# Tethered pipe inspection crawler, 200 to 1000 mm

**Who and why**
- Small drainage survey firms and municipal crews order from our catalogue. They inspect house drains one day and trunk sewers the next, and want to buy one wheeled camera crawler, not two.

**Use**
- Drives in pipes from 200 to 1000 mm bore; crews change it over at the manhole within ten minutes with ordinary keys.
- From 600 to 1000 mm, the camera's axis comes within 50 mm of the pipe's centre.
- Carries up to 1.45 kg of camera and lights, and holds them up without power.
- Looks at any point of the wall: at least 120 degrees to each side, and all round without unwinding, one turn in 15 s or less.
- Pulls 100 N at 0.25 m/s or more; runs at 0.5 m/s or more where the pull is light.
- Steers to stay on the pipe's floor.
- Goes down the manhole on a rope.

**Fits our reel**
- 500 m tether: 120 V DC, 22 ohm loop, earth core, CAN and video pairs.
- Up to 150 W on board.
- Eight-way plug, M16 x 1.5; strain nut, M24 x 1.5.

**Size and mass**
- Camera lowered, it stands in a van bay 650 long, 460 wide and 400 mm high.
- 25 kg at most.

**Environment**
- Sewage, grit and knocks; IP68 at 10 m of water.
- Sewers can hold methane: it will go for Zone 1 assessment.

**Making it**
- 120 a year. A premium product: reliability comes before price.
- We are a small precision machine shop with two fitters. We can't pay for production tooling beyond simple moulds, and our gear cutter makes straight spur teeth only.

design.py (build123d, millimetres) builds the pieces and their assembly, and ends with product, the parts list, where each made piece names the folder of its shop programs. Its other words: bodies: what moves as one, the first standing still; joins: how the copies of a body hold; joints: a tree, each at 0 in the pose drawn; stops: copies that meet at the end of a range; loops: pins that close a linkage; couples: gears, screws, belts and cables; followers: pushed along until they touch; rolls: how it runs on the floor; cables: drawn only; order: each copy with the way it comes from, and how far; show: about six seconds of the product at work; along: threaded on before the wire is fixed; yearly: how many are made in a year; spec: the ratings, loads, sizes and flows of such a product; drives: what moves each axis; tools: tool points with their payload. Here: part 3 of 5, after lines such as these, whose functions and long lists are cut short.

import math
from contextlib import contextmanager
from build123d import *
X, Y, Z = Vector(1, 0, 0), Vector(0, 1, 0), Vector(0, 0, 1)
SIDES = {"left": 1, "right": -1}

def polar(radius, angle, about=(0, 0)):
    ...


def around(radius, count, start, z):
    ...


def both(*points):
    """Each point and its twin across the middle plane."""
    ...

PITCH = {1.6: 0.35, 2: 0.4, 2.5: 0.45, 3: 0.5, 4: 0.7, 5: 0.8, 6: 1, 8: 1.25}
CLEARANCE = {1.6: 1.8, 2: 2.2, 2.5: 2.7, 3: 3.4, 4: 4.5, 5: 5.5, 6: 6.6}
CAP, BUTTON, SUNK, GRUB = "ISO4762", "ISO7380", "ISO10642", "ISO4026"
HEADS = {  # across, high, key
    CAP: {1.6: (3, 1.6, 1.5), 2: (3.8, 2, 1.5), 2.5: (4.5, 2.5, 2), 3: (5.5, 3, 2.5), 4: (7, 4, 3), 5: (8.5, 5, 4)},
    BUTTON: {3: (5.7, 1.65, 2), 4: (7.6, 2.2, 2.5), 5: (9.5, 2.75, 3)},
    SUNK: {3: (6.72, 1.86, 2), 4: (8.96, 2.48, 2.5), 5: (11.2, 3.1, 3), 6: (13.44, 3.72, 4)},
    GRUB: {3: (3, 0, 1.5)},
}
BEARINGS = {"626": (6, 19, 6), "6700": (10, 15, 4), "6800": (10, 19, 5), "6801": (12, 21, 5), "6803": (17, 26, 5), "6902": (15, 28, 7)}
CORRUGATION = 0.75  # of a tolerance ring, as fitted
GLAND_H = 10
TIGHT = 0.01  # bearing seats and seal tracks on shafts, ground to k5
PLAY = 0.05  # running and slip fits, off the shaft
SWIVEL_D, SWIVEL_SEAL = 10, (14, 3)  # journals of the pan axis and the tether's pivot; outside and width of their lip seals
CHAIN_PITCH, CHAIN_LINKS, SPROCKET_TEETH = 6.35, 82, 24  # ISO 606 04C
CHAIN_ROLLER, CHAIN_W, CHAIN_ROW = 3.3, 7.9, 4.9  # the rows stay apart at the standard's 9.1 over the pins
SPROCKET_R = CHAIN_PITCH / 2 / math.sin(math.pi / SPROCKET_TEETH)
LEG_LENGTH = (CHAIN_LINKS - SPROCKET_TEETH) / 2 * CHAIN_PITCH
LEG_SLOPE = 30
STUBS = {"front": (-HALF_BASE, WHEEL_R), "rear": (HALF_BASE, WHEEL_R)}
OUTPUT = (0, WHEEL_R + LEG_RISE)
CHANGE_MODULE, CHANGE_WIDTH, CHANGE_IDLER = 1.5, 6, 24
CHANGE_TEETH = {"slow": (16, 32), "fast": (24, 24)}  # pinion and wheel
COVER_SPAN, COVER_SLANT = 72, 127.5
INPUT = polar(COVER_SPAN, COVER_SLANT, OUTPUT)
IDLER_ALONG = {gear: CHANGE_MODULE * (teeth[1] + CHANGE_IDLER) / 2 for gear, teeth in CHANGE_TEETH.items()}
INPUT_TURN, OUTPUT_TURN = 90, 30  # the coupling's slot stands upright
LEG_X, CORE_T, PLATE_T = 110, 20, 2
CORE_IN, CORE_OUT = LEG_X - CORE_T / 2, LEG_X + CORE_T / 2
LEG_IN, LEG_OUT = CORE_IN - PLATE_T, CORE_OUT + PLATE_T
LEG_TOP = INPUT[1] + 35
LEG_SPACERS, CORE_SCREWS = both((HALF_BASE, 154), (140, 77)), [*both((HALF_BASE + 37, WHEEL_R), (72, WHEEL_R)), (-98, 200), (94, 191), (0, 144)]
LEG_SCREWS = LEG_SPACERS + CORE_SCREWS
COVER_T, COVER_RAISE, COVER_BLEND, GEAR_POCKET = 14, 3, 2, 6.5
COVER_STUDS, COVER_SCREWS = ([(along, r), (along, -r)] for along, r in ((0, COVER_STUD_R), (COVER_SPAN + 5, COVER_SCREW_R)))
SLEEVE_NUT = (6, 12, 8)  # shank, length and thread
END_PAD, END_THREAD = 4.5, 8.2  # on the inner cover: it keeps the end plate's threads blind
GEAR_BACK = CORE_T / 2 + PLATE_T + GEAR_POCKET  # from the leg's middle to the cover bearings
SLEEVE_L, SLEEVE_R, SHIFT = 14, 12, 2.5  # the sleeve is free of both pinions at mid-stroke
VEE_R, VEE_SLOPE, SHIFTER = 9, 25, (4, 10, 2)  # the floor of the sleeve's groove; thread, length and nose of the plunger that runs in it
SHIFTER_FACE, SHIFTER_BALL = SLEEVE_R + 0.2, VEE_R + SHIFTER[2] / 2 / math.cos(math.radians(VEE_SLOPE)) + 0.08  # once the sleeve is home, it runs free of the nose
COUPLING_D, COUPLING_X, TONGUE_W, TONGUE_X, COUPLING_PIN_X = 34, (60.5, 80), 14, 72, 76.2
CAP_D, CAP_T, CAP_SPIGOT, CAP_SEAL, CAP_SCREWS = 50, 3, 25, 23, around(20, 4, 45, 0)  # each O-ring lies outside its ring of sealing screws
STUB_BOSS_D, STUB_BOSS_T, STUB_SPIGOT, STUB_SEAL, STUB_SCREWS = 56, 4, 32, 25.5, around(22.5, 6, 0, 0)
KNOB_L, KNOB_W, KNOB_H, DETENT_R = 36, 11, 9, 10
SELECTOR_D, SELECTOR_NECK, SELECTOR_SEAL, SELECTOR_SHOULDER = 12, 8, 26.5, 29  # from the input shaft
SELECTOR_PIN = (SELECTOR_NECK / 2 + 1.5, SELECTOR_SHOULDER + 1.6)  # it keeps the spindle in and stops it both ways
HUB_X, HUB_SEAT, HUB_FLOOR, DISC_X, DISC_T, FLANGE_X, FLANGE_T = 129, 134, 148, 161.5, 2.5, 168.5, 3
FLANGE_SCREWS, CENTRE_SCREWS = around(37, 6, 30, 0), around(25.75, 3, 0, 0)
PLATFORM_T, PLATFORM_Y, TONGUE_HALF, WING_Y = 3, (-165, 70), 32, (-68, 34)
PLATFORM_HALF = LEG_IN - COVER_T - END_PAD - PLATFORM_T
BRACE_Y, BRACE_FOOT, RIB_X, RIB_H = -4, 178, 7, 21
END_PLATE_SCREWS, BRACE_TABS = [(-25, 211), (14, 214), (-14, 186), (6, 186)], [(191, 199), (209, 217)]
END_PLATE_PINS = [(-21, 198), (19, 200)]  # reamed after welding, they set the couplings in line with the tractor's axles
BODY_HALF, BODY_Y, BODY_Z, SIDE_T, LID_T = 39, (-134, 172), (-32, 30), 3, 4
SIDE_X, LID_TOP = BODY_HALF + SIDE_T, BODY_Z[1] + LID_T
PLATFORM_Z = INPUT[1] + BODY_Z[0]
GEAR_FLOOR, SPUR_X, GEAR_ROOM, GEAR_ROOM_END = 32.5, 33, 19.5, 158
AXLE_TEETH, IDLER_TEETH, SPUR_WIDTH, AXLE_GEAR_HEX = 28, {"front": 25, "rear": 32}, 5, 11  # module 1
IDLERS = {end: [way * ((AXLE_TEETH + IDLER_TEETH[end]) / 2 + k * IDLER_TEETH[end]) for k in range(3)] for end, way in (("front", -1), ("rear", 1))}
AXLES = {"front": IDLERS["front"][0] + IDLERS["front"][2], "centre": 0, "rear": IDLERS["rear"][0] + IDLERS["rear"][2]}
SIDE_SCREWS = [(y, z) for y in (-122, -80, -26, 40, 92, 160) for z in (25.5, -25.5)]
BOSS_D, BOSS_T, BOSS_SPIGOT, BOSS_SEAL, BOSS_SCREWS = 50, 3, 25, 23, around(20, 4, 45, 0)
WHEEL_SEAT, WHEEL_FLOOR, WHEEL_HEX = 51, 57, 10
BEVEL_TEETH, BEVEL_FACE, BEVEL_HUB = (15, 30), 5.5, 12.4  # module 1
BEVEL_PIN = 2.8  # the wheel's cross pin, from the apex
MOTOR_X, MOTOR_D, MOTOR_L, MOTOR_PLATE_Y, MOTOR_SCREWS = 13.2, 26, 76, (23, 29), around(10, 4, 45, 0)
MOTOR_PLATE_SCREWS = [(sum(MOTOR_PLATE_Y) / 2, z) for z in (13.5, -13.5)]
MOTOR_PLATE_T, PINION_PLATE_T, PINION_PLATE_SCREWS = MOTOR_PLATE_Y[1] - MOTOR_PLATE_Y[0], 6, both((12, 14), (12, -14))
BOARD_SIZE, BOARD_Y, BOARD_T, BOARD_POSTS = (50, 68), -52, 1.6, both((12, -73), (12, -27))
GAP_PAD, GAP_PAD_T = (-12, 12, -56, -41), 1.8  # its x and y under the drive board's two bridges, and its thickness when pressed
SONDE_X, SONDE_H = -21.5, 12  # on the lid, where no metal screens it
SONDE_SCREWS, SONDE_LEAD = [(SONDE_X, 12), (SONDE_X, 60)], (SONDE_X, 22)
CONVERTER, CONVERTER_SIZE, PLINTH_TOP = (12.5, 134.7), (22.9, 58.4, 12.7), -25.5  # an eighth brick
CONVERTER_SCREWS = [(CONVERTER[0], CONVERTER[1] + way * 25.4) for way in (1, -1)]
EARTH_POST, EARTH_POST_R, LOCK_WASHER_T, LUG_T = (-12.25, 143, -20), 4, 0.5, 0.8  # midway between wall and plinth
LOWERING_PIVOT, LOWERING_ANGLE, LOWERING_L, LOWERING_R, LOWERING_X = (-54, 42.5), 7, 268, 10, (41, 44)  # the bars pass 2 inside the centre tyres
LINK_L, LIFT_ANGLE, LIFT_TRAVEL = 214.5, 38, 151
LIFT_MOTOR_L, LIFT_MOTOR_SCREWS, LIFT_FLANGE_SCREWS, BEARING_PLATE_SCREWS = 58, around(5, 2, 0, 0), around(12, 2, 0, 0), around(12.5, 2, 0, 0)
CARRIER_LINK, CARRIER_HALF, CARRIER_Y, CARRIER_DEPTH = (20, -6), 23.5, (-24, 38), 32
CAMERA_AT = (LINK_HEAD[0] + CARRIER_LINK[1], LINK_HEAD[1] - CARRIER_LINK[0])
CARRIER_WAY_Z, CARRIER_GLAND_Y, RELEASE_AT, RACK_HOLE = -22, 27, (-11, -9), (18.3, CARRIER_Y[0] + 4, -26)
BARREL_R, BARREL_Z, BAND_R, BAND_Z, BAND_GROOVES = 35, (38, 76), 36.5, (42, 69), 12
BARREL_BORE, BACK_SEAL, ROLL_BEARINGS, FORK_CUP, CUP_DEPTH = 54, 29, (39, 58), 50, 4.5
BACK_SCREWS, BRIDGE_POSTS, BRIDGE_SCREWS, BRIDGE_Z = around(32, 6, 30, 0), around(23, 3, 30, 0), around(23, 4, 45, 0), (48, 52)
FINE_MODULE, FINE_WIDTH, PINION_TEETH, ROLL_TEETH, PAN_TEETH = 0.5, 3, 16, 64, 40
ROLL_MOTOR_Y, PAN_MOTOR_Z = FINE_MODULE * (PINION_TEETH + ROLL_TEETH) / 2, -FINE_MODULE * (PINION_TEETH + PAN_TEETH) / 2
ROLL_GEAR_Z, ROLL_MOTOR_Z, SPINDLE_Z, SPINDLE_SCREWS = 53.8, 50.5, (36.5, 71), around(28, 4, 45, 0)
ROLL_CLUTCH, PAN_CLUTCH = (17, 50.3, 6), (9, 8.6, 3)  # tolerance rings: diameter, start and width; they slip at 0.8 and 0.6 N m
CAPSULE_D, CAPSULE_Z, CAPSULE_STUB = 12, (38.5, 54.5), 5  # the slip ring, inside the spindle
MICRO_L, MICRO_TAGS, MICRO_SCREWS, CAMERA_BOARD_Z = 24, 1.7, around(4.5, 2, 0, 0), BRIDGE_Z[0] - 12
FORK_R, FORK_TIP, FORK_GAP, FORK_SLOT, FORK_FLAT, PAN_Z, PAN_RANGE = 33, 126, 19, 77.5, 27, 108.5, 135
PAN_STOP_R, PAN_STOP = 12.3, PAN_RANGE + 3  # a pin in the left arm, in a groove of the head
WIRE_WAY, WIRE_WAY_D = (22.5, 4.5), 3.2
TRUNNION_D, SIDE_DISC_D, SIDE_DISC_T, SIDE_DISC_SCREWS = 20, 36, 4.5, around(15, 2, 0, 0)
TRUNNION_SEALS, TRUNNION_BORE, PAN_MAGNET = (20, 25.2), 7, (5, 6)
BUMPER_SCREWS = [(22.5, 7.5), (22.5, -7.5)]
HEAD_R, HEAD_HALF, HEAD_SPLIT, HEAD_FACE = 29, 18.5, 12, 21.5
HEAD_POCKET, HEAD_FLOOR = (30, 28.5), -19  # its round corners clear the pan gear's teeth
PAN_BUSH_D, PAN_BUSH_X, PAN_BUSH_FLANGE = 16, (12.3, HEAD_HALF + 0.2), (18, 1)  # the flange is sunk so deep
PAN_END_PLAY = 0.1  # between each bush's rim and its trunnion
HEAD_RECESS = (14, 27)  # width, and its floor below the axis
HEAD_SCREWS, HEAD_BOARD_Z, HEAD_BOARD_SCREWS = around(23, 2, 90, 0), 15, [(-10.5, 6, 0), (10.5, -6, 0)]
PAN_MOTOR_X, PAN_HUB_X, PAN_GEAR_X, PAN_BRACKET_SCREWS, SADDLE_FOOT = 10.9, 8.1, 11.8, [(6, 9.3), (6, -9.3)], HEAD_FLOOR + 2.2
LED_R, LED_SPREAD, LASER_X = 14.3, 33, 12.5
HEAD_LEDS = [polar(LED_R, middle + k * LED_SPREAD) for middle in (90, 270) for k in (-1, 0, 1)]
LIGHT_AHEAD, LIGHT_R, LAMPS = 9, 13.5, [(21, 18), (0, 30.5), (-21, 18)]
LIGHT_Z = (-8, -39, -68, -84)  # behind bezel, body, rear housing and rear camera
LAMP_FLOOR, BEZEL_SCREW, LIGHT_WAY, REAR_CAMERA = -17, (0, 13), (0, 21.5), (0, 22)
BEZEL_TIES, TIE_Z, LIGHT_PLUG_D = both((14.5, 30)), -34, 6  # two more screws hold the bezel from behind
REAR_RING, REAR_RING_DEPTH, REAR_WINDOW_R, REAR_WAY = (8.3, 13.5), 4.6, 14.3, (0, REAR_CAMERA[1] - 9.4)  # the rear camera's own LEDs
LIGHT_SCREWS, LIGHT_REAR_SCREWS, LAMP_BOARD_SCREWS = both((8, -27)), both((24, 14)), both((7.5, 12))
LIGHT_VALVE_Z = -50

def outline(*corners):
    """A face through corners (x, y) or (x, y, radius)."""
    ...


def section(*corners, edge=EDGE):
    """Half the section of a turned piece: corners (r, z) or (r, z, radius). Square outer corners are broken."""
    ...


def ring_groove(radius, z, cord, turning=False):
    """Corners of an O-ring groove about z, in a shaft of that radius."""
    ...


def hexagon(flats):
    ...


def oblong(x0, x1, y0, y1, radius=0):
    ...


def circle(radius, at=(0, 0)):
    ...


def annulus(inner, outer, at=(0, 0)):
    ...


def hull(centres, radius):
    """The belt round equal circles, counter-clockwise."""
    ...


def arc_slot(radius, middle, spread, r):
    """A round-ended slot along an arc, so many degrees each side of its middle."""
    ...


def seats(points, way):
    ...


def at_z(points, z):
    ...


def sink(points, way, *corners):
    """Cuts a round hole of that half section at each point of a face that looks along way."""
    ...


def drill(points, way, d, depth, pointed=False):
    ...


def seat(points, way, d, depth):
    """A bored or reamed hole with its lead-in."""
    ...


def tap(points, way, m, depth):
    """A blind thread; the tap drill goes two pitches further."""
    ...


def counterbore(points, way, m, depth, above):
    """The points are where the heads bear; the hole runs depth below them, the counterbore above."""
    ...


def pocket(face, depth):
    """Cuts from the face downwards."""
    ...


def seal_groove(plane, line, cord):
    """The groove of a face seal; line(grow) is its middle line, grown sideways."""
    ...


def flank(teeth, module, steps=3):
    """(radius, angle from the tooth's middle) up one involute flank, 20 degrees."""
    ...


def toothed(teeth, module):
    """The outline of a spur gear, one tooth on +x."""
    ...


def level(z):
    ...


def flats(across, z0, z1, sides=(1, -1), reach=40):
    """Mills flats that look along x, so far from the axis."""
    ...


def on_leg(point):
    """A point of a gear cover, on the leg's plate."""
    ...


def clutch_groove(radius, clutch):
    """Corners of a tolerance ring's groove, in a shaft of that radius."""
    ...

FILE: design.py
def make_fork():
    rear, step, middle = SPINDLE_Z[1], BARREL_Z[1] + 0.5, PAN_Z
    with BuildPart() as fork:
        revolve(section((0, rear + CUP_DEPTH), (FORK_CUP / 2, rear + CUP_DEPTH), (FORK_CUP / 2, rear), (31, rear), (31, step), (FORK_R, step), (FORK_R, middle + 5, 35),
                        (FORK_R - 5, FORK_TIP), (0, FORK_TIP)), Axis.Z)
        extrude(Plane.XZ * oblong(-FORK_GAP, FORK_GAP, FORK_SLOT, FORK_TIP + 20, 10), FORK_R + 1, both=True, mode=Mode.SUBTRACT)
        for side in (1, -1):
            taper = outline((side * (FORK_R + 1), FORK_SLOT + 3), (side * (FORK_R + 1), FORK_TIP), (side * 15, FORK_TIP), (side * 22.5, middle + 9, 18))
            extrude(Plane.YZ * taper, FORK_R + 1, both=True, mode=Mode.SUBTRACT)
            scallop = outline((side * FORK_FLAT, FORK_TIP + 1), (side * FORK_FLAT, middle - 27, 8), (side * (FORK_FLAT + 9), middle - 27),
                              (side * (FORK_FLAT + 9), FORK_TIP + 1))
            extrude(Plane.XZ * scallop, FORK_R, both=True, mode=Mode.SUBTRACT)
            seat([(side * FORK_FLAT, 0, middle)], X * side, TRUNNION_D, FORK_FLAT - FORK_GAP)
            tap([(side * FORK_FLAT, 0, middle + p[0]) for p in SIDE_DISC_SCREWS], X * side, 2, 5)
        tap(at_z(both(*BUMPER_SCREWS), FORK_TIP), Z, 2, 4.5)
        tap(at_z(SPINDLE_SCREWS, rear), -Z, 2, 5.5)
        drill([(-WIRE_WAY[0], WIRE_WAY[1], rear + CUP_DEPTH)], -Z, WIRE_WAY_D, middle - 6 - rear - CUP_DEPTH)
        drill([(FORK_FLAT, 0, middle - PAN_STOP_R)], X, 2, FORK_FLAT - FORK_GAP)
    return fork.part


def trunnion(inner_end, seals, bore):
    """The bright side disc; x ahead, z outward. inner_end: corners up to the journal; bore: its radius and floor."""
    r, journal, shoulder, top = (TRUNNION_D - PLAY) / 2, (SWIVEL_D - PLAY) / 2, PAN_BUSH_X[1] + PAN_END_PLAY, FORK_FLAT + SIDE_DISC_T
    with BuildPart() as disc:
        revolve(section((bore[0], inner_end[0][1]), *inner_end, (journal, shoulder), (r, shoulder, 0), *[c for z in seals for c in ring_groove(r, z, 1)], (r, FORK_FLAT),
                        (SIDE_DISC_D / 2, FORK_FLAT), (SIDE_DISC_D / 2, top - 2), (SIDE_DISC_D / 2 - 6, top), (0, top), (0, bore[1]), bore), Axis.Z)
        counterbore(at_z(SIDE_DISC_SCREWS, FORK_FLAT + 1.5), Z, 2, 1.5, 3)
        extrude(Plane.YZ * outline((-8, top), (-19, top), (-19, top - 4)), SIDE_DISC_D / 2, both=True, mode=Mode.SUBTRACT)
    return disc.part


def make_trunnion():  # the left one: it carries the pan gear and the magnet
    r, journal, start = PAN_CLUTCH[0] / 2, (SWIVEL_D - PLAY) / 2, PAN_BUSH_X[0] - 0.2
    return trunnion([(r, PAN_HUB_X, 0), *clutch_groove(r, PAN_CLUTCH), (r, start), (journal, start + 0.5)], (), (PAN_MAGNET[0] / 2, PAN_HUB_X + PAN_MAGNET[1]))


def wire_way():
    """From the pan axis to where the fork's drilled way meets the trunnion."""
    return Vector(-math.sqrt(((TRUNNION_D - PLAY) / 2) ** 2 - WIRE_WAY[1] ** 2), WIRE_WAY[1]).normalized()


def make_hollow_trunnion():  # the right one: the head's wires run through it
    with BuildPart() as disc:
        add(trunnion([((SWIVEL_D - PLAY) / 2, PAN_BUSH_X[0] - 0.2)], TRUNNION_SEALS, (TRUNNION_BORE / 2, FORK_FLAT - 1.5)))
        drill([wire_way() * TRUNNION_D / 2 + Z * WIRE_WAY[0]], wire_way(), WIRE_WAY_D, 7.5)
    return disc.part


def make_bumper():  # on the tip of a fork arm
    inner, outer, half = FORK_GAP + 0.2, FORK_FLAT - 0.3, 15
    with BuildPart() as bumper:
        extrude(Plane.YZ.offset(inner) * outline((-half, FORK_TIP), (half, FORK_TIP), (half - 3, FORK_TIP + 3.5, 4), (0, FORK_TIP + 5.5, 40),
                                                 (3 - half, FORK_TIP + 3.5, 4)), outer - inner)
        extrude(level(FORK_TIP) * circle(FORK_R - 5), 6, mode=Mode.INTERSECT)
        for y in (-12, -3, 3, 12):
            extrude(Plane.YZ.offset(inner) * circle(1.5, (y, FORK_TIP + 5.3 - abs(y) / 7)), outer - inner, mode=Mode.SUBTRACT)
        counterbore(at_z(BUMPER_SCREWS, FORK_TIP + 1.5), Z, 2, 1.5, 5)
    return bumper.part


def head_seal(grow=0):
    return oblong(-16.7 - grow, 16.7 + grow, -20.3 - grow, 20.3 + grow, 12 + grow)


def head_ball(back, front):
    """A slice of the head's ball, z from the pan axis."""
    with BuildPart() as ball:
        Sphere(HEAD_R)
        extrude(level(back) * oblong(-HEAD_HALF, HEAD_HALF, -HEAD_R - 1, HEAD_R + 1), front - back, mode=Mode.INTERSECT)
    return ball.part


def make_head_shell():
    across, up = (size / 2 for size in HEAD_POCKET)
    with BuildPart() as shell:
        add(head_ball(1 - HEAD_R, HEAD_SPLIT))
        pocket(level(HEAD_SPLIT) * oblong(-across, across, -up, up, 4.2), HEAD_SPLIT - HEAD_FLOOR)
        seal_groove(level(HEAD_SPLIT), head_seal, 1)
        for side in (1, -1):
            drill([(side * HEAD_HALF, 0, 0)], X * side, *PAN_BUSH_FLANGE)
            seat([(side * (HEAD_HALF - PAN_BUSH_FLANGE[1]), 0, 0)], X * side, PAN_BUSH_D, HEAD_HALF - across)
        sweep_angle = PAN_STOP - math.degrees(0.1 / PAN_STOP_R)  # the groove is 0.1 clear of its pin all round
        extrude(Plane.YZ.offset(HEAD_HALF) * arc_slot(PAN_STOP_R, 270, sweep_angle, 1.1), -2, mode=Mode.SUBTRACT)
        wide, floor = HEAD_RECESS
        extrude(Plane.XZ.offset(floor) * oblong(-wide / 2, wide / 2, -wide / 2, wide / 2, 2.1), HEAD_R - floor, mode=Mode.SUBTRACT)
        tap(at_z(HEAD_SCREWS, HEAD_SPLIT), Z, 2, 4.6)
        tap(at_z(PAN_BRACKET_SCREWS, HEAD_FLOOR), Z, 2, 3.6)
    return shell.part


def kidney(grow=0):
    """The window over three LEDs."""
    return arc_slot(LED_R, 90, LED_SPREAD, 4 + grow)


def head_board_room(grow=0):
    return oblong(-15 - grow, 15 + grow, -18.6 - grow, 18.6 + grow, 10.3 + grow)


def make_head_cap():
    floor = HEAD_BOARD_Z + BOARD_T
    with BuildPart() as cap:
        add(head_ball(HEAD_SPLIT, HEAD_FACE))
        pocket(level(floor) * head_board_room(), floor - HEAD_SPLIT)
        pocket([level(HEAD_FACE) * Rot(0, 0, a) * kidney() for a in (0, 180)], 1.5)
        drill(at_z(HEAD_LEDS, HEAD_FACE), Z, 7, HEAD_FACE - floor)
        seat([(0, 0, HEAD_FACE)], Z, 14, 2.5)
        drill([(0, 0, HEAD_FACE)], Z, 8, HEAD_FACE - floor)  # M8 x 0.5, for the imager's lens
        drill(both((LASER_X, 0, HEAD_FACE)), Z, 6, 1)
        drill(both((LASER_X, 0, HEAD_FACE)), Z, 4, HEAD_FACE - floor)
        counterbore(at_z(HEAD_SCREWS, HEAD_SPLIT + 2), Z, 2, 2, 8)
        tap(at_z(HEAD_BOARD_SCREWS, floor), -Z, 2, 3)
    return cap.part


def make_lens_bezel():
    with BuildPart() as bezel:
        revolve(section((5, HEAD_FACE - 1.5), (7 - PLAY / 2, HEAD_FACE - 1.5), (7 - PLAY / 2, HEAD_FACE), (8.5, HEAD_FACE), (8.5, HEAD_FACE + 1.5),
                        (6.2, HEAD_FACE + 1.5), (5, HEAD_FACE)), Axis.Z)
    return bezel.part


def make_led_window():
    with BuildPart() as window:
        extrude(kidney(-0.1), 1.5)
    return window.part


def make_pan_bracket():  # a saddle: its feet stand clear of the floor, so that its screws clamp the motor's gearbox
    x, top, under = PAN_BRACKET_SCREWS[0][0], PAN_MOTOR_Z + 5, HEAD_FLOOR + 0.2
    right = [(6.03, top), (6.03, under), (11.7, under), (11.7, SADDLE_FOOT), (7.2, SADDLE_FOOT), (7.2, top + 1.3)]
    with BuildPart() as bracket:
        extrude(Plane.YZ.offset(x) * outline(*right, *[(-y, z) for y, z in reversed(right)]), 4, both=True)
        drill(at_z(PAN_BRACKET_SCREWS, SADDLE_FOOT), Z, CLEARANCE[2], SADDLE_FOOT - under)
    return bracket.part


# ================================================================ auxiliary light
def lamp_outline(radius):
    return hull(LAMPS, radius)


def light_seal(grow=0):
    return lamp_outline(11.8 + grow)


def rear_seal(grow=0):
    return circle(12.3 + grow, REAR_CAMERA)


def make_light_bezel():
    with BuildPart() as bezel:
        extrude(lamp_outline(LIGHT_R), LIGHT_Z[0])
        chamfer(bezel.edges().group_by(Axis.Z)[-1], 1.5)
        drill(at_z(LAMPS, 0), Z, 20, -LIGHT_Z[0])
        counterbore([(*BEZEL_SCREW, -3)], Z, 3, 5, 3)
        tap(at_z(BEZEL_TIES, LIGHT_Z[0]), -Z, 3, 4.8)
    return bezel.part


def make_light_body():
    front, rear = LIGHT_Z[:2]
    with BuildPart() as body:
        extrude(level(rear) * lamp_outline(LIGHT_R), front - rear)
        extrude(level(rear) * oblong(-17, 17, 0, 6), front - rear - 4)
        pocket(level(front) * lamp_outline(10.1), front - LAMP_FLOOR)
        seal_groove(level(front), light_seal, 1)
        tap([(*BEZEL_SCREW, LAMP_FLOOR)], Z, 3, 7)
        tap(at_z(LAMP_BOARD_SCREWS, LAMP_FLOOR), Z, 2, 4)
        drill([(*LIGHT_WAY, LAMP_FLOOR)], Z, 6, LAMP_FLOOR - rear)
        drill([(0, 0, CARRIER_WAY_Z - LIGHT_AHEAD)], -Y, LIGHT_PLUG_D, LIGHT_WAY[1])
        counterbore(at_z(BEZEL_TIES, TIE_Z), -Z, 3, LAMP_FLOOR - TIE_Z, TIE_Z - rear)
        counterbore([(x, 12, z) for x, z in LIGHT_SCREWS], Y, 3, 12, 32)
        tap(at_z(LIGHT_REAR_SCREWS, rear), -Z, 3, 7)
    return body.part


def make_light_rear():
    front, rear, nose = LIGHT_Z[1:]
    with BuildPart() as housing:
        extrude(level(rear) * lamp_outline(LIGHT_R), front - rear)
        chamfer(housing.edges().group_by(Axis.Z)[0], 1.5)
        extrude(level(nose) * circle(REAR_WINDOW_R + 1.2, REAR_CAMERA), rear - nose)
        for r, deep in ((REAR_WINDOW_R, 1.5), (REAR_RING[1], REAR_RING_DEPTH)):
            extrude(level(nose) * annulus(REAR_RING[0], r, REAR_CAMERA), deep, mode=Mode.SUBTRACT)
        drill([(*REAR_WAY, nose)], -Z, 2, 8)
        seat([(*REAR_CAMERA, front)], Z, 21, front - nose - 8)
        drill([(*REAR_CAMERA, front)], Z, 8, front - nose)  # M8 x 0.5, for the imager's lens
        seat([(*REAR_CAMERA, nose)], -Z, 14, 2)
        seal_groove(level(front), rear_seal, 1)
        counterbore(at_z(LIGHT_REAR_SCREWS, front - 10), -Z, 3, 10, front - rear - 10)
        top = LAMPS[1][1] + LIGHT_R
        drill([(0, top, LIGHT_VALVE_Z)], Y, 5, 12.5)
        drill([(0, top, LIGHT_VALVE_Z)], Y, 8, 1)
    return housing.part


def make_rear_window():
    with BuildPart() as window:
        extrude(annulus(REAR_RING[0] + 0.1, REAR_WINDOW_R - 0.1), 1.5)
    return window.part


# ================================================================ bought parts
def turned(*corners, edge=0):
    with BuildPart() as piece:
        revolve(section(*corners, edge=edge), Axis.Z)
    return piece.part


def make_tube(bore, outside, length):
    return turned((bore / 2, 0), (outside / 2, 0), (outside / 2, length), (bore / 2, length))


def make_bush(bore, outside, length):
    return make_tube(bore + 0.03, outside + 0.04, length)


def make_screw(kind, m, length):
    across, high, key = HEADS[kind][m]
    r, rim, tip = m / 2, across / 2, 0.12 * m
    head = {CAP: [(r, 0), (rim, 0), (rim, 0.9 * high), (rim - 0.1 * high, high), (0, high)],
            BUTTON: [(r, 0), (rim, 0), (rim, 0.15 * high), (0.85 * rim, 0.7 * high, 0.6 * m), (0.62 * key, high), (0, high)],
            SUNK: [(r, -high), (rim, 0), (0, 0)], GRUB: [(r, 0), (0, 0)]}[kind]
    with BuildPart() as screw:
        revolve(section((0, -length), (r - tip, -length), (r, tip - length), *head, edge=0), Axis.Z)
        pocket(level(head[-1][1]) * hexagon(key), 0.5 * m if kind in (CAP, GRUB) else 0.33 * m)
    return screw.part


def make_dowel(d, length):
    return turned((0, 0), (d / 2, 0), (d / 2, length), (0, length), edge=d / 10)


def make_weld_stud(m, length):
    return turned((0, 0), (m / 2 + 0.75, 0), (m / 2 + 0.75, 0.8), (m / 2, 0.8), (m / 2, length - 0.12 * m), (0.38 * m, length), (0, length))


def make_ring_lug():  # its barrel to +y
    with BuildPart() as lug:
        extrude([circle(4), oblong(-1.7, 1.7, 0, 10)], LUG_T)
        extrude(Plane.XZ.offset(-10) * annulus(0.8, 1.6, (0, LUG_T + 0.9)), 5)
        drill([(0, 0, LUG_T)], Z, 4.3, LUG_T)
    return lug.part


def make_sleeve_nut():  # its head's face on z = 0
    (shank, length, deep), rim = SLEEVE_NUT, HEADS[SUNK][4][0] / 2
    with BuildPart() as nut:
        revolve(section((2, -length), (shank / 2, -length), (shank / 2, shank / 2 - rim), (rim, 0), (0, 0), (0, deep - length), (2, deep - length), edge=0), Axis.Z)
        pocket(hexagon(2.5), 2)
    return nut.part


def make_spring_pin(d, length):  # as it sits in its hole, about its middle
    with BuildPart() as pin:
        revolve(section((0.3 * d, -length / 2), (d / 2, -length / 2), (d / 2, length / 2), (0.3 * d, length / 2), edge=0.2), Axis.Z)
        pocket(level(length / 2) * oblong(0, d, -0.15, 0.15), length)
    return pin.part


def make_bearing_ring(code, ring):
    bore, outside, width = BEARINGS[code]
    inner = bore + 0.32 * (outside - bore)
    if ring == "inner":
        return make_tube(bore, inner, width)
    return turned((inner / 2 + 0.2, 0, 0), (outside / 2, 0), (outside / 2, width), (inner / 2 + 0.2, width, 0), edge=0.3)


def make_lip_seal(shaft, outside, width):  # its sprung lip points to z = 0; grease fills the room between it and the second lip
    r, rim = shaft / 2, outside / 2 + 0.1
    lip, case = (share * min(rim - r, 3) for share in (0.4, 1 / 3))
    return turned((rim, 0), (rim, width), (r - 0.1, width), (r - 0.1, width - 0.25), (r + 0.5, width - 0.8), (r + 0.5, 1.6), (r - 0.1, 0.9), (r + 0.5, 0.3),
                  (r + lip, 0.3), (r + lip, width - 1), (rim - case, width - 1), (rim - case, 0))


def make_tolerance_ring(outside, width):
    return make_tube(outside - 2 * CORRUGATION - 0.04, outside + 0.04, width)


def make_o_ring(bore, cord):
    with BuildPart() as ring:
        Torus((bore + cord) / 2, cord / 2)
    return ring.part


def make_laid_ring(line, cord):  # an O-ring as it lies in its groove
    path = line.outer_wire()
    with BuildPart() as ring:
        sweep(Plane(path @ 0, z_dir=path % 0) * circle(cord / 2), path)
    return ring.part


def make_chain():  # from the output shaft along +x
    wrap, run = SPROCKET_TEETH // 2, round(LEG_LENGTH / CHAIN_PITCH)
    half = [(k * CHAIN_PITCH, SPROCKET_R) for k in range(run)] + [polar(SPROCKET_R, 90 - 180 * k / wrap, (LEG_LENGTH, 0)) for k in range(wrap)]
    pins = half + [(LEG_LENGTH - x, -y) for x, y in half]
    plates = [hull(pair, 3) for pair in zip(pins, pins[1:] + pins[:1])]
    with BuildPart() as chain:
        extrude([level(-3.2) * circle(CHAIN_ROLLER / 2, pin) for pin in pins], 6.4)
        extrude([circle(1.15, pin) for pin in pins], CHAIN_W / 2, both=True)
        extrude([level(z) * plate for plate in plates[::2] for z in (-2.4, 1.55)], 0.8, dir=Z)
        extrude([level(z) * plate for plate in plates[1::2] for z in (-3.3, 2.45)], 0.85, dir=Z)
    return chain.part


def make_plunger_body():
    return turned((0, -9), (2, -9), (2, 0), (1.24, 0, 0), (1.24, -0.15, 0), (1.3, -0.15), (1.3, -5.5), (0, -5.5), edge=0.25)


def make_plunger_ball():
    with BuildPart() as ball:
        with Locations((0, 0, -0.45)):
            Sphere(1.25)
    return ball.part


def make_shifter_body():  # its face on z = 0, its nose to +z
    m, length, nose = SHIFTER
    return turned((0, -length), (m / 2, -length), (m / 2, 0), (nose / 2 + 0.03, 0, 0), (nose / 2 + 0.03, -6), (0, -6), edge=0.25)


def make_shifter_nose():
    r = SHIFTER[2] / 2
    tip = SHIFTER_FACE - SHIFTER_BALL + r
    return turned((0, -3.5), (r, -3.5), (r, tip, r), (0, tip))


def bevel(teeth, mate, bore, front, back):
    """A straight bevel gear, module 1, its apex at the origin. Front and back are corners of its hub."""
    cone = math.atan(teeth / mate)
    outer, virtual = teeth / 2 / math.sin(cone), teeth / math.cos(cone)
    along, across, inner = Vector(math.sin(cone), 0, math.cos(cone)), Vector(math.cos(cone), 0, -math.sin(cone)), 1 - BEVEL_FACE / outer
    side = [polar(r, a, (-virtual / 2, 0)) for r, a in flank(virtual, 1, 4)]
    side = [(side[0][0] - 0.4, side[0][1]), *side]
    heel = [along * outer + across * up + Y * way * wide for way in (1, -1) for up, wide in side[::way]]
    tooth = Solid.make_loft([Wire.make_polygon([p * size for p in heel]) for size in (0.998, inner + 0.002)], ruled=True)
    root, rim = along * outer - across * 1.25, along * outer - across * 2.5
    with BuildPart() as gear:
        revolve(section((bore / 2, front[0][1]), *front, (rim.X * inner, rim.Z * inner), (root.X * inner, root.Z * inner), (root.X, root.Z), (rim.X, rim.Z),
                        *back, (bore / 2, back[-1][1]), edge=0), Axis.Z)
        with PolarLocations(0, teeth):
            add(tooth)
    return gear.part


def make_bevel_pinion():  # it slides on the motor's flat, and its shoulder bears on its own bearing
    front, shoulder, back, fit = 10.8, MOTOR_PLATE_Y[0] - PINION_PLATE_T, MOTOR_PLATE_Y[0] - 0.5, (12 + TIGHT) / 2
    with BuildPart() as pinion:
        add(bevel(*BEVEL_TEETH, 6, [(3.2, front)], [(7.3, shoulder - 0.6), (7.3, shoulder), (fit, shoulder), (fit, back)]))
        extrude(level(front) * (circle(3.1) & oblong(2.52, 4, -4, 4)).faces()[0], back - front, dir=Z)
    return pinion.part


def make_bevel_wheel():
    hub, boss = BEVEL_HUB - MOTOR_X, GEAR_FLOOR - 5 - MOTOR_X
    with BuildPart() as wheel:
        add(bevel(*BEVEL_TEETH[::-1], 10 + 2 * TIGHT, [(9, hub), (9, 6.5)], [(12, 10.5), (6.5, 10.5), (6.5, boss)]))
        drill([(9, 0, BEVEL_PIN)], X, 3, 18)
    return wheel.part


def motor_case(body, length, pilot, shaft, holes, m):
    """A gear motor's case: its face on z = 0, its shaft along +z."""
    with BuildPart() as case:
        extrude(body, length, dir=-Z)
        extrude(circle((pilot[0] - PLAY) / 2), pilot[1])
        drill([(0, 0, pilot[1])], Z, shaft + 0.1, pilot[1] + 4)
        drill(holes, Z, m, 2 * m)
    return case.part


def make_motor_shaft(d, length, flat=3):
    with BuildPart() as shaft:
        extrude(level(-3.9) * circle(d / 2), length + 3.9)
        flats(d / 2 - 0.5, flat, length, sides=(1,))
    return shaft.part


def make_drive_motor():
    return motor_case(circle(MOTOR_D / 2), MOTOR_L, (13, 2), 6, MOTOR_SCREWS, 3)


def make_lift_motor():
    return motor_case(circle(8), LIFT_MOTOR_L, (5, 1), 3, LIFT_MOTOR_SCREWS, 2)


def make_micro_motor():
    with BuildPart() as motor:
        add(motor_case(oblong(-6, 6, -5, 5, 1), MICRO_L, (4, 0.6), 3, MICRO_SCREWS, 1.6))
        extrude([level(-MICRO_L) * oblong(x - 0.15, x + 0.15, -0.75, 0.75) for x in (3.5, -3.5)], MICRO_TAGS, dir=-Z)
    return motor.part


def make_micro_pinion():
    with BuildPart() as pinion:
        extrude(Rot(0, 0, 180 / PINION_TEETH) * toothed(PINION_TEETH, FINE_MODULE), FINE_WIDTH)
        extrude((circle(1.5) & oblong(-2, 1, -2, 2)).faces()[0], FINE_WIDTH, mode=Mode.SUBTRACT)
    return pinion.part


def make_slip_ring_stator():  # the stub, which the board holds still
    return turned((0, CAMERA_BOARD_Z - BOARD_T - 0.5), (CAPSULE_STUB / 2, CAMERA_BOARD_Z - BOARD_T - 0.5), (CAPSULE_STUB / 2, CAPSULE_Z[0] + 4.9),
                  (0, CAPSULE_Z[0] + 4.9))


def make_slip_ring_rotor():  # the capsule, which turns with the spindle
    (rear, front), bore = CAPSULE_Z, CAPSULE_STUB / 2 + 0.05
    return turned((bore, rear), (CAPSULE_D / 2, rear), (CAPSULE_D / 2, front), (0, front), (0, rear + 5), (bore, rear + 5))


def make_standoff(m, length, stud, across):
    with BuildPart() as standoff:
        extrude(hexagon(across), length)
        extrude(circle(m / 2), stud, dir=-Z)
        drill([(0, 0, length)], Z, m, min(length - 0.5, 7))
    return standoff.part


def make_gland():  # M8, its thread to -z
    with BuildPart() as gland:
        revolve(section((2.1, -5), (4, -5), (4, 3.5), (5.2, 3.5), (5.2, GLAND_H, 2.5), (2.1, GLAND_H), edge=0), Axis.Z)
        extrude((hexagon(11) - circle(3)).faces()[0], 2.5)
    return gland.part


def make_valve(m):  # with its cap, its thread to -z
    with BuildPart() as valve:
        revolve(section((0, -m / 2 - 1), (m / 2, -m / 2 - 1), (m / 2, m / 3), (0.58 * m, m / 3), (0.58 * m, 1.1 * m), (0, 1.1 * m)), Axis.Z)
        extrude(hexagon(1.3 * m), m / 4)
    return valve.part


def make_release_plug():
    with BuildPart() as plug:
        revolve(section((0, -5), (4, -5), (4, 0), (5, 0), (5, 2), (0, 2)), Axis.Z)
        pocket(level(2) * oblong(-3, 3, -0.4, 0.4), 0.8)
    return plug.part


def contacts(z):
    return at_z([(0, 0), *around(4.5, 6, 0, 0)], z)


def make_socket_insert():
    with BuildPart() as insert:
        extrude(circle(8 - PLAY / 2), 10, dir=-Z)
        drill(contacts(0), Z, 1.05, 5)
    return insert.part


def make_plug_insert():
    with BuildPart() as insert:
        extrude(circle(8 - PLAY / 2), 9)
        extrude([circle(0.5, p[:2]) for p in contacts(0)], 4.5, dir=-Z)
    return insert.part


def light_contacts(z):
    return around(1.9, 7, 0, z)


def make_light_socket():  # the hole in its middle lets the nitrogen through
    with BuildPart() as insert:
        extrude(annulus(0.5, (LIGHT_PLUG_D - PLAY) / 2), 6, dir=-Z)
        drill(light_contacts(0), Z, 0.55, 3.5)
    return insert.part


def make_light_plug():
    with BuildPart() as insert:
        extrude(annulus(0.5, (LIGHT_PLUG_D - PLAY) / 2), 6)
        extrude([circle(0.25, p[:2]) for p in light_contacts(0)], 3, dir=-Z)
    return insert.part


def make_tether_socket():  # its thread to -z; its pins stand inside a shroud, and the live tether ends in sockets
    with BuildPart() as socket:
        revolve(section((0, -7), (8, -7), (8, 0), (10.5, 0), (10.5, 3), (9, 3), (9, 11), (7.5, 11), (7.5, 4), (0, 4)), Axis.Z)
        extrude([level(4) * circle(0.5, p[:2]) for p in [(0, 0), *around(4.8, 7, 0, 0)]], 5)
    return socket.part


def make_circlip():  # DIN 471 17 x 1
    with BuildPart() as ring:
        extrude([circle(9.95, (0, 0.45)), oblong(-5.3, 5.3, -11.9, -5, 1.5)], 1)
        extrude([circle(8.1), oblong(-1.75, 1.75, -13, 0), circle(0.85, (3.5, -9.6)), circle(0.85, (-3.5, -9.6))], 1, mode=Mode.SUBTRACT)
    return ring.part


def make_sonde():
    (x, front), (_, rear) = SONDE_SCREWS
    with BuildPart() as sonde:
        extrude(oblong(x - 6, x + 6, front - 6, rear + 6, 4), SONDE_H)
        drill(at_z(SONDE_SCREWS, 0), -Z, 3, 8)  # blind inserts: it is screwed on from inside the lid
    return sonde.part


def make_converter():  # on its baseplate
    (x, y), (wide, long, high) = CONVERTER, CONVERTER_SIZE
    with BuildPart() as converter:
        extrude(oblong(x - wide / 2, x + wide / 2, y - long / 2, y + long / 2, 1.5), high)
        drill(at_z(CONVERTER_SCREWS, high), Z, CLEARANCE[3], high)
    return converter.part


def make_gap_pad():
    with BuildPart() as pad:
        extrude(oblong(*GAP_PAD), GAP_PAD_T)
    return pad.part


def make_grommet():  # its flange below z = 0; it reaches up to the gland
    return turned((2, -1.5), (4.5, -1.5), (4.5, 0), (3.6, 0), (3.6, 20), (2, 20))


def make_imager():  # the front of its lens on z = 0
    with BuildPart() as imager:
        extrude(circle(4), 8, dir=-Z)
        extrude(level(-8) * circle(7), 9, dir=-Z)
        sink([(0, 0, 0)], Z, (0, 0), (3, 0), (2, -0.6), (0, -0.3))
    return imager.part


def make_disc(d, thick):
    return turned((0, 0), (d / 2, 0), (d / 2, thick), (0, thick))


def make_led_lens():  # its hollow stands over the LED
    return turned((2.35, 0), (2.7, 0), (3.45, 2.4), (3.45, 3.3), (0, 3.3), (0, 1.1), (2.35, 1.1))


def make_collimator():  # its face on z = 0
    return turned((0, -11.5), (4, -11.5), (9.97, -9), (9.97, 0), (3, 0), (0, 0.4))


def make_bar_ring():  # round a lowering bar
    return make_laid_ring(oblong(-LOWERING_R - 1.15, LOWERING_R + 1.15, -2.65, 2.65, 1.4), 2.5)


# ================================================================ circuit boards, bare
def board(face, holes, d):
    with BuildPart() as laminate:
        extrude(face, BOARD_T)
        drill(at_z(holes, BOARD_T), Z, d, BOARD_T)
    return laminate.part


def bay_board():
    half, long = (size / 2 for size in BOARD_SIZE)
    return board(oblong(-half, half, -long, long, 7), [(x, y - BOARD_Y) for x, y in BOARD_POSTS], 3.2)


def make_drive_board():
    return bay_board()


def make_control_board():
    return bay_board()


def make_camera_board():
    return board((circle(25.5) - circle(CAPSULE_STUB / 2 + 0.05) - oblong(-6.5, 6.5, ROLL_MOTOR_Y - 5.5, 30, 1)).faces()[0], BRIDGE_POSTS, 2.2)


def make_head_board():
    return board((head_board_room(-0.4) - circle(4.5) - [hull([(side * LASER_X, 0), (side * 20, 0)], 2.5) for side in (1, -1)]).faces()[0], HEAD_BOARD_SCREWS, 2.2)


def make_lamp_board():
    notches = [hull([(x, y), (1.3 * x, y + 7)], 2) for x, y in BEZEL_TIES]
    return board((lamp_outline(9.6) - circle(1.8, BEZEL_SCREW) - notches).faces()[0], LAMP_BOARD_SCREWS, 2.2)


def make_rear_board():
    with BuildPart() as laminate:
        extrude(annulus(REAR_RING[0] + 0.2, REAR_RING[1] - 0.2), BOARD_T)
        drill([(0, REAR_CAMERA[1] - REAR_WAY[1], BOARD_T)], Z, 2.4, BOARD_T)  # a notch for its leads
    return laminate.part


# ================================================================ where every piece goes, in the order of assembly
PLACES, STANDARD, BODIES, JOINS, STEPS, NAMED = {}, {}, {"frame": []}, [], [[]], {}
SCREW_NAMES = {CAP: "Cap", BUTTON: "Button", SUNK: "Countersunk", GRUB: "Set"}
A2 = {"material": "stainless steel A2", "finish": "stainless steel"}
HERE, FLIP = Location(), Rot(180, 0, 0)
TRACTOR = Pos(0, *INPUT)
CAMERA = TRACTOR * Plane((0, *CAMERA_AT), x_dir=X, z_dir=-Y).location
HEAD = CAMERA * Pos(0, 0, PAN_Z)
LIGHT = CAMERA * Pos(0, CARRIER_Y[1], LIGHT_AHEAD)


def point_of(frame, *point):
    return [round(v, 3) for v in (frame * Pos(*point)).position]


def toward(frame, way):
    return [round(v, 5) for v in (frame * Pos(way)).position - frame.position]


def across(side, point, turn=0, x=0, outward=1):
    """A frame on a shaft: z away from the middle plane (or towards it), x turned up from rearward."""
    return Plane((side * x, *point), x_dir=(0, *polar(1, turn)), z_dir=X * side * outward).location


def upright(x):
    """A frame for a piece drawn in (y, z)."""
    return Plane.YZ.offset(x).location


def on_arm(foot, x):
    """A frame along a link; its z points to the right."""
    return TRACTOR * across(-1, foot, 180 - LIFT_ANGLE, -x)


def meshed(turn, teeth, mate, towards):
    """How far a gear is turned, to mesh with one that is turned so."""
    return towards + 180 - 180 / mate - (turn - towards) * teeth / mate


def copy_of(piece, body, place):
    PLACES.setdefault(piece, []).append(place)
    BODIES.setdefault(body, []).append(f"{piece}-{len(PLACES[piece])}")
    return BODIES[body][-1]


def step(copies, frame, way, travel, **words):
    if not STEPS[-1]:
        words = {}
    elif not words:
        words = {"from": toward(frame, way), "travel": travel}
    STEPS[-1].append({"put": copies, **words})


def put(piece, places, body="frame", way=Z, travel=30, to=None, by="press", **words):
    """Fits copies of a piece from a way in their own frame, and gives the name of the first."""
    places = places if isinstance(places, list) else [places]
    copies = [copy_of(piece, body, place) for place in places]
    step(copies, places[0], way, travel, **words)
    JOINS.extend([copy, to, by] for copy in copies if to)
    return copies[0]


def put_unit(fixed, moving, place, bodies, way=Z, travel=30):
    """Fits two pieces that come as one."""
    copies = [copy_of(piece, body, place) for piece, body in zip((fixed, moving), bodies)]
    step(copies, place, way, travel)
    return copies


@contextmanager
def group(name, frame=HERE, way=Z, travel=30, **words):
    """What is fitted inside is built aside, and then put on as one."""
    STEPS.append([])
    yield
    steps = STEPS.pop()
    STEPS[-1].append({"group": name, "steps": steps})
    first = all("group" in done for done in STEPS[-1])
    STEPS[-1].append({"put": ["@" + name], **({} if first else words or {"from": toward(frame, way), "travel": travel})})


def screws(kind, m, length, frame, points, way=Z, body="frame", travel=None):
    name = f"{SCREW_NAMES[kind]} screw M{m}x{length}"
    STANDARD[name] = {"bought": f"{kind} M{m}x{length}", **A2}
    return put(name, [frame * place for place in seats(points, way)], body, travel=travel or length + 1)


def sealing_screws(kind, m, length, frame, points, way=Z, body="frame"):
    """For holes that run through into a sealed room."""
    head = SCREW_NAMES[kind].lower()
    name = f"Sealing {'' if kind == CAP else head + ' '}screw M{m}x{length}"
    start = -HEADS[kind][m][1] if kind == SUNK else 0
    STANDARD[name] = {"bought": f"self-sealing {head} screw M{m} x {length}, with an O-ring in its head, stainless", **A2,
                      "grams": round(m * m * (length + (6 if kind == CAP else 3)) / 170, 1),
                      "threads": [{"male": True, "d": m, "pitch": PITCH[m], "from": [0, 0, start], "to": [0, 0, -length]}]}
    return put(name, [frame * place for place in seats(points, way)], body, travel=length + 1)


def dowels(d, length, places, body, to, way=Z, **words):
    STANDARD[f"Dowel {d}x{length}"] = {"bought": f"ISO2338 {d}x{length}", **words}
    return put(f"Dowel {d}x{length}", places, body, way, length + 1, to)


def o_ring(bore, cord, places, body="frame", **words):
    STANDARD[f"O-ring {bore}x{cord}"] = {"bought": f"ORING {bore}x{cord}", "material": "rubber NBR", "finish": "black rubber"}
    return put(f"O-ring {bore}x{cord}", places, body, **(words or {"in_place": "opened"}))

def put_bearing(code, place, bodies, way, travel):
    rings = [f"Bearing {code} {ring} ring" for ring in ("outer", "inner")]
    entry = {"bought": "thin ball bearing 6700, 10 x 15 x 4", "material": "bearing steel 100Cr6", "grams": 0.9} if code == "6700" else {"bought": f"BEARING {code}"}
    STANDARD.update(dict.fromkeys(rings, entry))
    return put_unit(*rings, place, bodies, way, travel)


def bearing(code, place, housing, bodies, way=Z, travel=12):
    """Presses a bearing into its housing, and gives the name of its inner ring."""
    outer, inner = put_bearing(code, place, bodies, way, travel)
    JOINS.append([outer, housing, "press"])  # an H7 push fit, held between the housing's shoulder and the shaft's
    return inner


def shaft_bearing(code, place, shaft, bodies, way=Z, travel=12):
    """Presses a bearing onto its shaft by the inner ring, and gives the name of its outer ring, which is then pushed into its H7 seat."""
    outer, inner = put_bearing(code, place, bodies, way, travel)
    pressed(shaft, inner)
    return outer


def pressed(shaft, *rings):
    JOINS.extend([ring, shaft, "press"] for ring in rings)


def build_leg(name, side):
    """One side of the cradle, on its inner gear cover."""
    drive, output, gears = f"{name} input", f"{name} output", {"slow": (LEG_X - GEAR_BACK, 1), "fast": (LEG_X + GEAR_BACK, -1)}
    out, inner_cover, outer_cover = across(side, (0, 0)), across(side, OUTPUT, COVER_SLANT, LEG_IN, -1), across(side, OUTPUT, COVER_SLANT, LEG_OUT)
    plate = lambda near, far: upright(near if side > 0 else -far)
    in_train = lambda gear, point, turn=0: across(side, point, turn, *gears[gear])
    shafts, caps, rings = {}, {}, {}

    def fit_cover(gear, cover, frame):
        put("Cover seal", frame * Pos(0, 0, 0.4), way=-Z, travel=5)
        turn, body = meshed(INPUT_TURN, CHANGE_TEETH[gear][0], CHANGE_IDLER, COVER_SLANT + 180), f"{name} {gear} idler"
        place = in_train(gear, on_leg((IDLER_ALONG[gear], 0)), turn)
        put("Dowel 8x14", place * Pos(0, 0, -5), travel=15, to=cover, by="glue")  # retaining compound
        with group(body, place, travel=12):
            NAMED[body] = put("Change idler", place * Pos(0, 0, 0.3), body)
            put("Bush 8x10x6", place * Pos(0, 0, 0.3), body, to=NAMED[body])

    def fit_gear(gear, body):
        """A change gear and the bearing behind it, on the input or output shaft; gives the name of the outer ring."""
        kind, point, turn = ("pinion", INPUT, INPUT_TURN) if body == drive else ("wheel", OUTPUT, OUTPUT_TURN)
        part = f"{name} {gear} {kind}"
        NAMED[part] = put(f"{gear.title()} {kind}", in_train(gear, point, turn), part if (gear, body) == ("fast", drive) else body, -Z)
        return shaft_bearing("6801", in_train(gear, point) * Pos(0, 0, -5), shafts[body], ("frame", body), -Z, 20)

    def fit_plate(piece, near, far, cover, travel):
        with group(f"{name} {piece.lower()}", way=X * side, travel=travel):
            put("Weld stud M4x8", [cover * Pos(*p, 0) for p in COVER_STUDS], travel=12, to=put(piece, plate(near, far)), by="weld")  # capacitor discharge

    cover = put(f"{name.title()} inner cover", inner_cover)
    put("Lip seal 12x19x4", across(side, INPUT, 0, LEG_IN - COVER_T - COVER_RAISE + 0.2), way=-Z, to=cover)  # the water presses the sprung lip on
    dowels(4, 8, [across(side, p, 0, LEG_IN - COVER_T - END_PAD + 5, -1) for p in END_PLATE_PINS], "frame", cover, **A2)
    fit_cover("slow", cover, inner_cover)
    for body, piece, place in ((drive, "Input shaft", across(side, INPUT, INPUT_TURN)), (output, "Output shaft", across(side, OUTPUT, OUTPUT_TURN, LEG_X))):
        with group(f"{body} shaft", out):
            shafts[body] = put(piece, place, body)
            pressed(cover, fit_gear("slow", body))
    fit_plate("Inner plate", LEG_IN, CORE_IN, inner_cover, 45)
    put("Sleeve nut", [inner_cover * Pos(*p, COVER_T) for p in COVER_STUDS], travel=14)
    for end, stub in STUBS.items():
        place = across(side, stub, 0, LEG_IN, -1)
        with group(f"{name} {end} cap", place):
            caps[end] = put("Bearing cap", place)
            o_ring(45, 1, place * Pos(0, 0, 0.25), way=-Z, travel=5)
        sealing_screws(BUTTON, 3, 5, place, at_z(CAP_SCREWS, CAP_T))
    put("Cover spacer", [across(side, on_leg(p), 0, LEG_X) for p in COVER_SCREWS], travel=10)
    screws(SUNK, 4, 20, inner_cover, at_z(COVER_SCREWS, COVER_T))
    put("Leg spacer", [across(side, p, 0, LEG_X) for p in LEG_SPACERS], travel=10)
    screws(BUTTON, 4, 10, HERE, [(side * LEG_IN, *p) for p in LEG_SPACERS], -X * side)
    with group(f"{name} core", out, travel=35):
        core = put("Leg core", plate(CORE_IN, CORE_OUT))
        for way in (1, -1):
            put("Core seal", upright(side * LEG_X + way * (CORE_T / 2 - 0.4)), way=Z * way, travel=5)
    screws(BUTTON, 4, 10, HERE, [(side * LEG_IN, *p) for p in CORE_SCREWS], -X * side)
    for end, row in (("front", -1), ("rear", 1)):
        wheel, stub = f"{name} {end} wheel", STUBS[end]
        NAMED[f"{name} {end} driver"] = put("Sprocket", across(side, OUTPUT, OUTPUT_TURN, LEG_X, row), output, Z * row, 35)
        with group(f"{name} {end} stub", out, travel=30):
            axle = put("Stub axle", across(side, stub), wheel)
            rings[end] = shaft_bearing("6902", across(side, stub, 0, LEG_OUT - 1), axle, ("frame", wheel), travel=30)
            for piece in ("Axle spacer", "Sprocket")[::-row]:
                NAMED[f"{name} {end} {piece.lower()}"] = put(piece, across(side, stub, 0, LEG_X, row if piece == "Sprocket" else -row), wheel,
                                                             Z * (-row if piece == "Sprocket" else row))
            put("Abutment washer", across(side, stub, 0, CORE_IN), wheel, -Z, 10)
            pressed(caps[end], shaft_bearing("6801", across(side, stub, 0, CORE_IN, -1), axle, ("frame", wheel)))
        slope = 180 + LEG_SLOPE if end == "front" else -LEG_SLOPE
        NAMED[f"{name} {end} chain"] = put("Chain", across(side, OUTPUT, slope, LEG_X + row * CHAIN_ROW), in_place="wound")  # laid on open, and closed by its connecting link
    NAMED[f"{name} sleeve"] = put("Dog sleeve", across(side, INPUT, INPUT_TURN, LEG_X - SHIFT), f"{name} sleeve", travel=35)
    selector, top = Plane((side * LEG_X, *INPUT), x_dir=X * side, z_dir=Z).location, LEG_TOP - INPUT[1]
    NAMED[f"{name} ball"] = put_unit("Plunger body", "Plunger ball", Pos(side * LEG_X, INPUT[0] + DETENT_R, LEG_TOP), ("frame", f"{name} ball"), travel=12)[1]
    with group(f"{name} selector"):
        NAMED[f"{name} spindle"] = put("Selector spindle", selector, f"{name} selector")
        o_ring(9.2, 1.5, selector * Pos(0, 0, SELECTOR_SEAL), f"{name} selector")
        NAMED[f"{name} nose"] = put_unit("Shifter body", "Shifter nose", selector * Pos(-SHIFT, 0, SHIFTER_FACE) * FLIP, (f"{name} selector", f"{name} nose"),
                                         travel=12)[1]
    NAMED[f"{name} stop"] = dowels(3, CORE_T, across(side, (INPUT[0] - SELECTOR_PIN[0], INPUT[1] + SELECTOR_PIN[1]), 0, CORE_IN), "frame", core, **A2)
    NAMED[f"{name} knob"] = put("Selector knob", Pos(side * LEG_X, INPUT[0], LEG_TOP + 0.2), f"{name} selector")
    screws(SUNK, 3, 10, selector, [(0, 0, top + 0.2 + KNOB_H)], body=f"{name} selector")
    fit_plate("Outer plate", CORE_OUT, LEG_OUT, outer_cover, 35)
    screws(BUTTON, 4, 10, HERE, [(side * LEG_OUT, *p) for p in LEG_SCREWS], X * side)
    outer_rings = [fit_gear("fast", body) for body in shafts]  # an anvil backs the input shaft's free end; the output shaft has none, and takes its bearing at 100 C
    with group(f"{name} outer cover", out):
        cover = put("Outer cover", outer_cover)
        fit_cover("fast", cover, outer_cover)
    pressed(cover, *outer_rings)
    put("Sleeve nut", [outer_cover * Pos(*p, COVER_T) for p in COVER_STUDS], travel=14)
    screws(SUNK, 4, 20, outer_cover, at_z(COVER_SCREWS, COVER_T))
    for end, stub in STUBS.items():
        place = across(side, stub, 0, LEG_OUT)
        with group(f"{name} {end} boss", place, travel=35):
            boss = put("Stub boss", place)
            pressed(boss, rings[end])
            put("Lip seal 15x24x4", place * Pos(0, 0, HUB_SEAT - 0.7 - LEG_OUT) * FLIP, way=-Z, to=boss)
            o_ring(50, 1, place * Pos(0, 0, 0.25), way=-Z, travel=5)
        sealing_screws(SUNK, 3, 6, place, at_z(STUB_SCREWS, STUB_BOSS_T))
    coupling = put("Coupling", across(side, INPUT, INPUT_TURN), drive, -Z)
    put("Spring pin 3x32", across(side, INPUT, INPUT_TURN, COUPLING_PIN_X) * Rot(0, 90, 0), drive, travel=35, to=coupling)


def build_large_wheel(name, side, end):
    place, wheel = across(side, STUBS[end]), f"{name} {end} wheel"
    with group(wheel, place):
        NAMED[wheel] = put("Large tyre", place, wheel)
        put("Tyre wall", place, wheel, -Z, to=NAMED[wheel], by="glue")
        put("Wheel disc", place, wheel, -Z)
        put("Wheel flange", place, wheel, travel=40)
        screws(BUTTON, 5, 10, place, at_z(FLANGE_SCREWS, FLANGE_X + FLANGE_T), body=wheel)
        put("Wheel hub", place, wheel, -Z)
        screws(CAP, 4, 14, place, at_z(CENTRE_SCREWS, FLANGE_X + FLANGE_T - 4.5), body=wheel)
    put("Hub washer", place * Pos(0, 0, HUB_FLOOR), wheel, travel=60)
    screws(SUNK, 6, 16, place, [(0, 0, HUB_FLOOR + 4)], body=wheel)


def build_cradle():
    under = PLATFORM_Z - PLATFORM_T
    platform = put("Platform", Pos(0, 0, under))
    put("Platform rib", [Pos(0, 0, under) * upright(x - PLATFORM_T / 2) for x in (RIB_X, -RIB_X)], way=-Y, to=platform, by="weld")  # TIG, stitched
    brace = put("Brace", Plane((0, BRACE_Y + PLATFORM_T / 2, under), x_dir=X, z_dir=-Y).location, way=-Y, travel=60, to=platform, by="weld")
    for side in (1, -1):
        put("End plate", upright(side * (PLATFORM_HALF + PLATFORM_T / 2) - PLATFORM_T / 2), way=Z * side, to=platform, by="weld")
        JOINS.append([f"End plate-{len(PLACES['End plate'])}", brace, "weld"])
    for name, side in SIDES.items():
        with group(f"{name} leg", way=X * side, travel=40):
            build_leg(name, side)
        screws(BUTTON, 5, 10, HERE, [(side * PLATFORM_HALF, *p) for p in END_PLATE_SCREWS], -X * side)
        for end in STUBS:
            build_large_wheel(name, side, end)


def build_drives(body):
    """The tractor's two gear trains, from the motors to the wheel bosses."""
    rings, turns = {}, {}
    for name, side in SIDES.items():
        pins = [TRACTOR * across(side, (y, 0), 0, BODY_HALF - 12.2) for row in IDLERS.values() for y in row]
        put("Dowel 6x12", pins, travel=13, to=body, by="glue")  # retaining compound
        turns["centre"] = INPUT_TURN
        for end, towards in (("front", 180), ("rear", 0)):
            turn, teeth = INPUT_TURN, AXLE_TEETH
            for k, mate in enumerate([IDLER_TEETH[end]] * 3 + [AXLE_TEETH]):
                turns[end, k] = turn = meshed(turn, teeth, mate, towards)
                teeth = mate
            turns[end] = turn
        wheel = TRACTOR * across(side, (0, 0), INPUT_TURN, MOTOR_X)
        NAMED[f"{name} bevel wheel"] = put("Bevel wheel", wheel, axle_of(name, "centre"), path=[[-side * 2, 0, 0], [0, 0, 50]])
        for end, y in AXLES.items():
            place, turning = TRACTOR * across(side, (y, 0), turns[end]), axle_of(name, end)
            with group(f"{name} {end} axle", place, travel=30):
                shaft, axis = put("Centre axle" if end == "centre" else "Wheel axle", place, turning), TRACTOR * across(side, (y, 0))
                rings[name, end] = shaft_bearing("6801", axis * Pos(0, 0, BODY_HALF), shaft, ("frame", turning), travel=20)
                NAMED[f"{name} {end} gear"] = put("Axle gear", place * Pos(0, 0, SPUR_X), turning, -Z)
                put("Shim 10x13x0.5", place * Pos(0, 0, GEAR_FLOOR), turning, -Z)
                pressed(body, shaft_bearing("6800", axis * Pos(0, 0, GEAR_FLOOR - 5), shaft, ("frame", turning), -Z, 22))
        put("Spring pin 3x18", wheel * Pos(0, 0, BEVEL_PIN) * Rot(0, 90, 0), axle_of(name, "centre"), travel=45, to=NAMED[f"{name} bevel wheel"])
    with group("motors", path=[[0, 8, 0], [0, 0, 55]]):
        face = TRACTOR * Plane((0, MOTOR_PLATE_Y[1], 0), x_dir=X, z_dir=-Y).location
        put("Motor plate", face)
        for name, side in SIDES.items():
            place, rotor = face * Pos(side * MOTOR_X, 0, 0) * Rot(0, 0, 90 - 90 * side), f"{name} motor"
            NAMED[rotor] = put_unit("Drive motor", "Drive motor shaft", place, ("frame", rotor), -Z, 22)
            screws(SUNK, 3, 10, place, at_z(MOTOR_SCREWS, MOTOR_PLATE_T))
        with group("pinion plate", face, travel=15):
            plate = put("Pinion plate", face * Pos(0, 0, MOTOR_PLATE_T))
            for name, side in SIDES.items():
                place, rotor = face * Pos(side * MOTOR_X, 0, 0) * Rot(0, 0, 90 - 90 * side), f"{name} motor"
                ring = bearing("6801", place * Pos(0, 0, MOTOR_PLATE_T + PINION_PLATE_T - 5), plate, ("frame", rotor))
                NAMED[f"{name} bevel pinion"] = put("Bevel pinion", place * Pos(0, 0, MOTOR_PLATE_Y[1]) * FLIP, rotor, -Z, 15)
                pressed(NAMED[f"{name} bevel pinion"], ring)
        screws(CAP, 3, 10, face, at_z(PINION_PLATE_SCREWS, MOTOR_PLATE_T + PINION_PLATE_T))
    for name, side in SIDES.items():
        screws(SUNK, 3, 12, TRACTOR, [(side * GEAR_FLOOR, *p) for p in MOTOR_PLATE_SCREWS], X * side)
        for end, row in IDLERS.items():
            for k, y in enumerate(row):
                place, wheel = TRACTOR * across(side, (y, 0), turns[end, k], SPUR_X), f"{name} {end} idler {k + 1}"
                with group(wheel, place, travel=10):
                    NAMED[wheel] = put(f"{end.title()} idler", place, wheel)
                    put("Bush 6x8x6", place * Pos(0, 0, -0.3), wheel, to=NAMED[wheel])
        put("Side seal", TRACTOR * across(side, (0, 0), 0, BODY_HALF - 0.4))
        put("Side cover", TRACTOR * across(side, (0, 0), 0, BODY_HALF + SIDE_T / 2))
        screws(SUNK, 3, 8, TRACTOR, [(side * SIDE_X, *p) for p in SIDE_SCREWS], X * side)
        for end, y in AXLES.items():
            place = TRACTOR * across(side, (y, 0))
            with group(f"{name} {end} axle boss", place, travel=20):
                boss = put("Axle boss", place)
                if end == "centre":  # picked from 0.1 to 0.6 for 0.02 to 0.05 of end float, and stuck in with grease: it takes the bevel wheel's thrust into the boss
                    put("Shim 17x21x0.3", place * Pos(0, 0, BODY_HALF + BEARINGS["6801"][2]), way=-Z, travel=8)
                put("Lip seal 12x19x4", place * Pos(0, 0, WHEEL_SEAT - 4.7), to=boss)
                o_ring(45, 1, place * Pos(0, 0, SIDE_X + 0.25), way=-Z, travel=5)
            sealing_screws(SUNK, 3, 6, place, at_z(BOSS_SCREWS, SIDE_X + BOSS_T))
            pressed(boss, rings[name, end])
    return turns


def axle_of(name, end):
    return f"{name} input" if end == "centre" else f"{name} {end} axle"
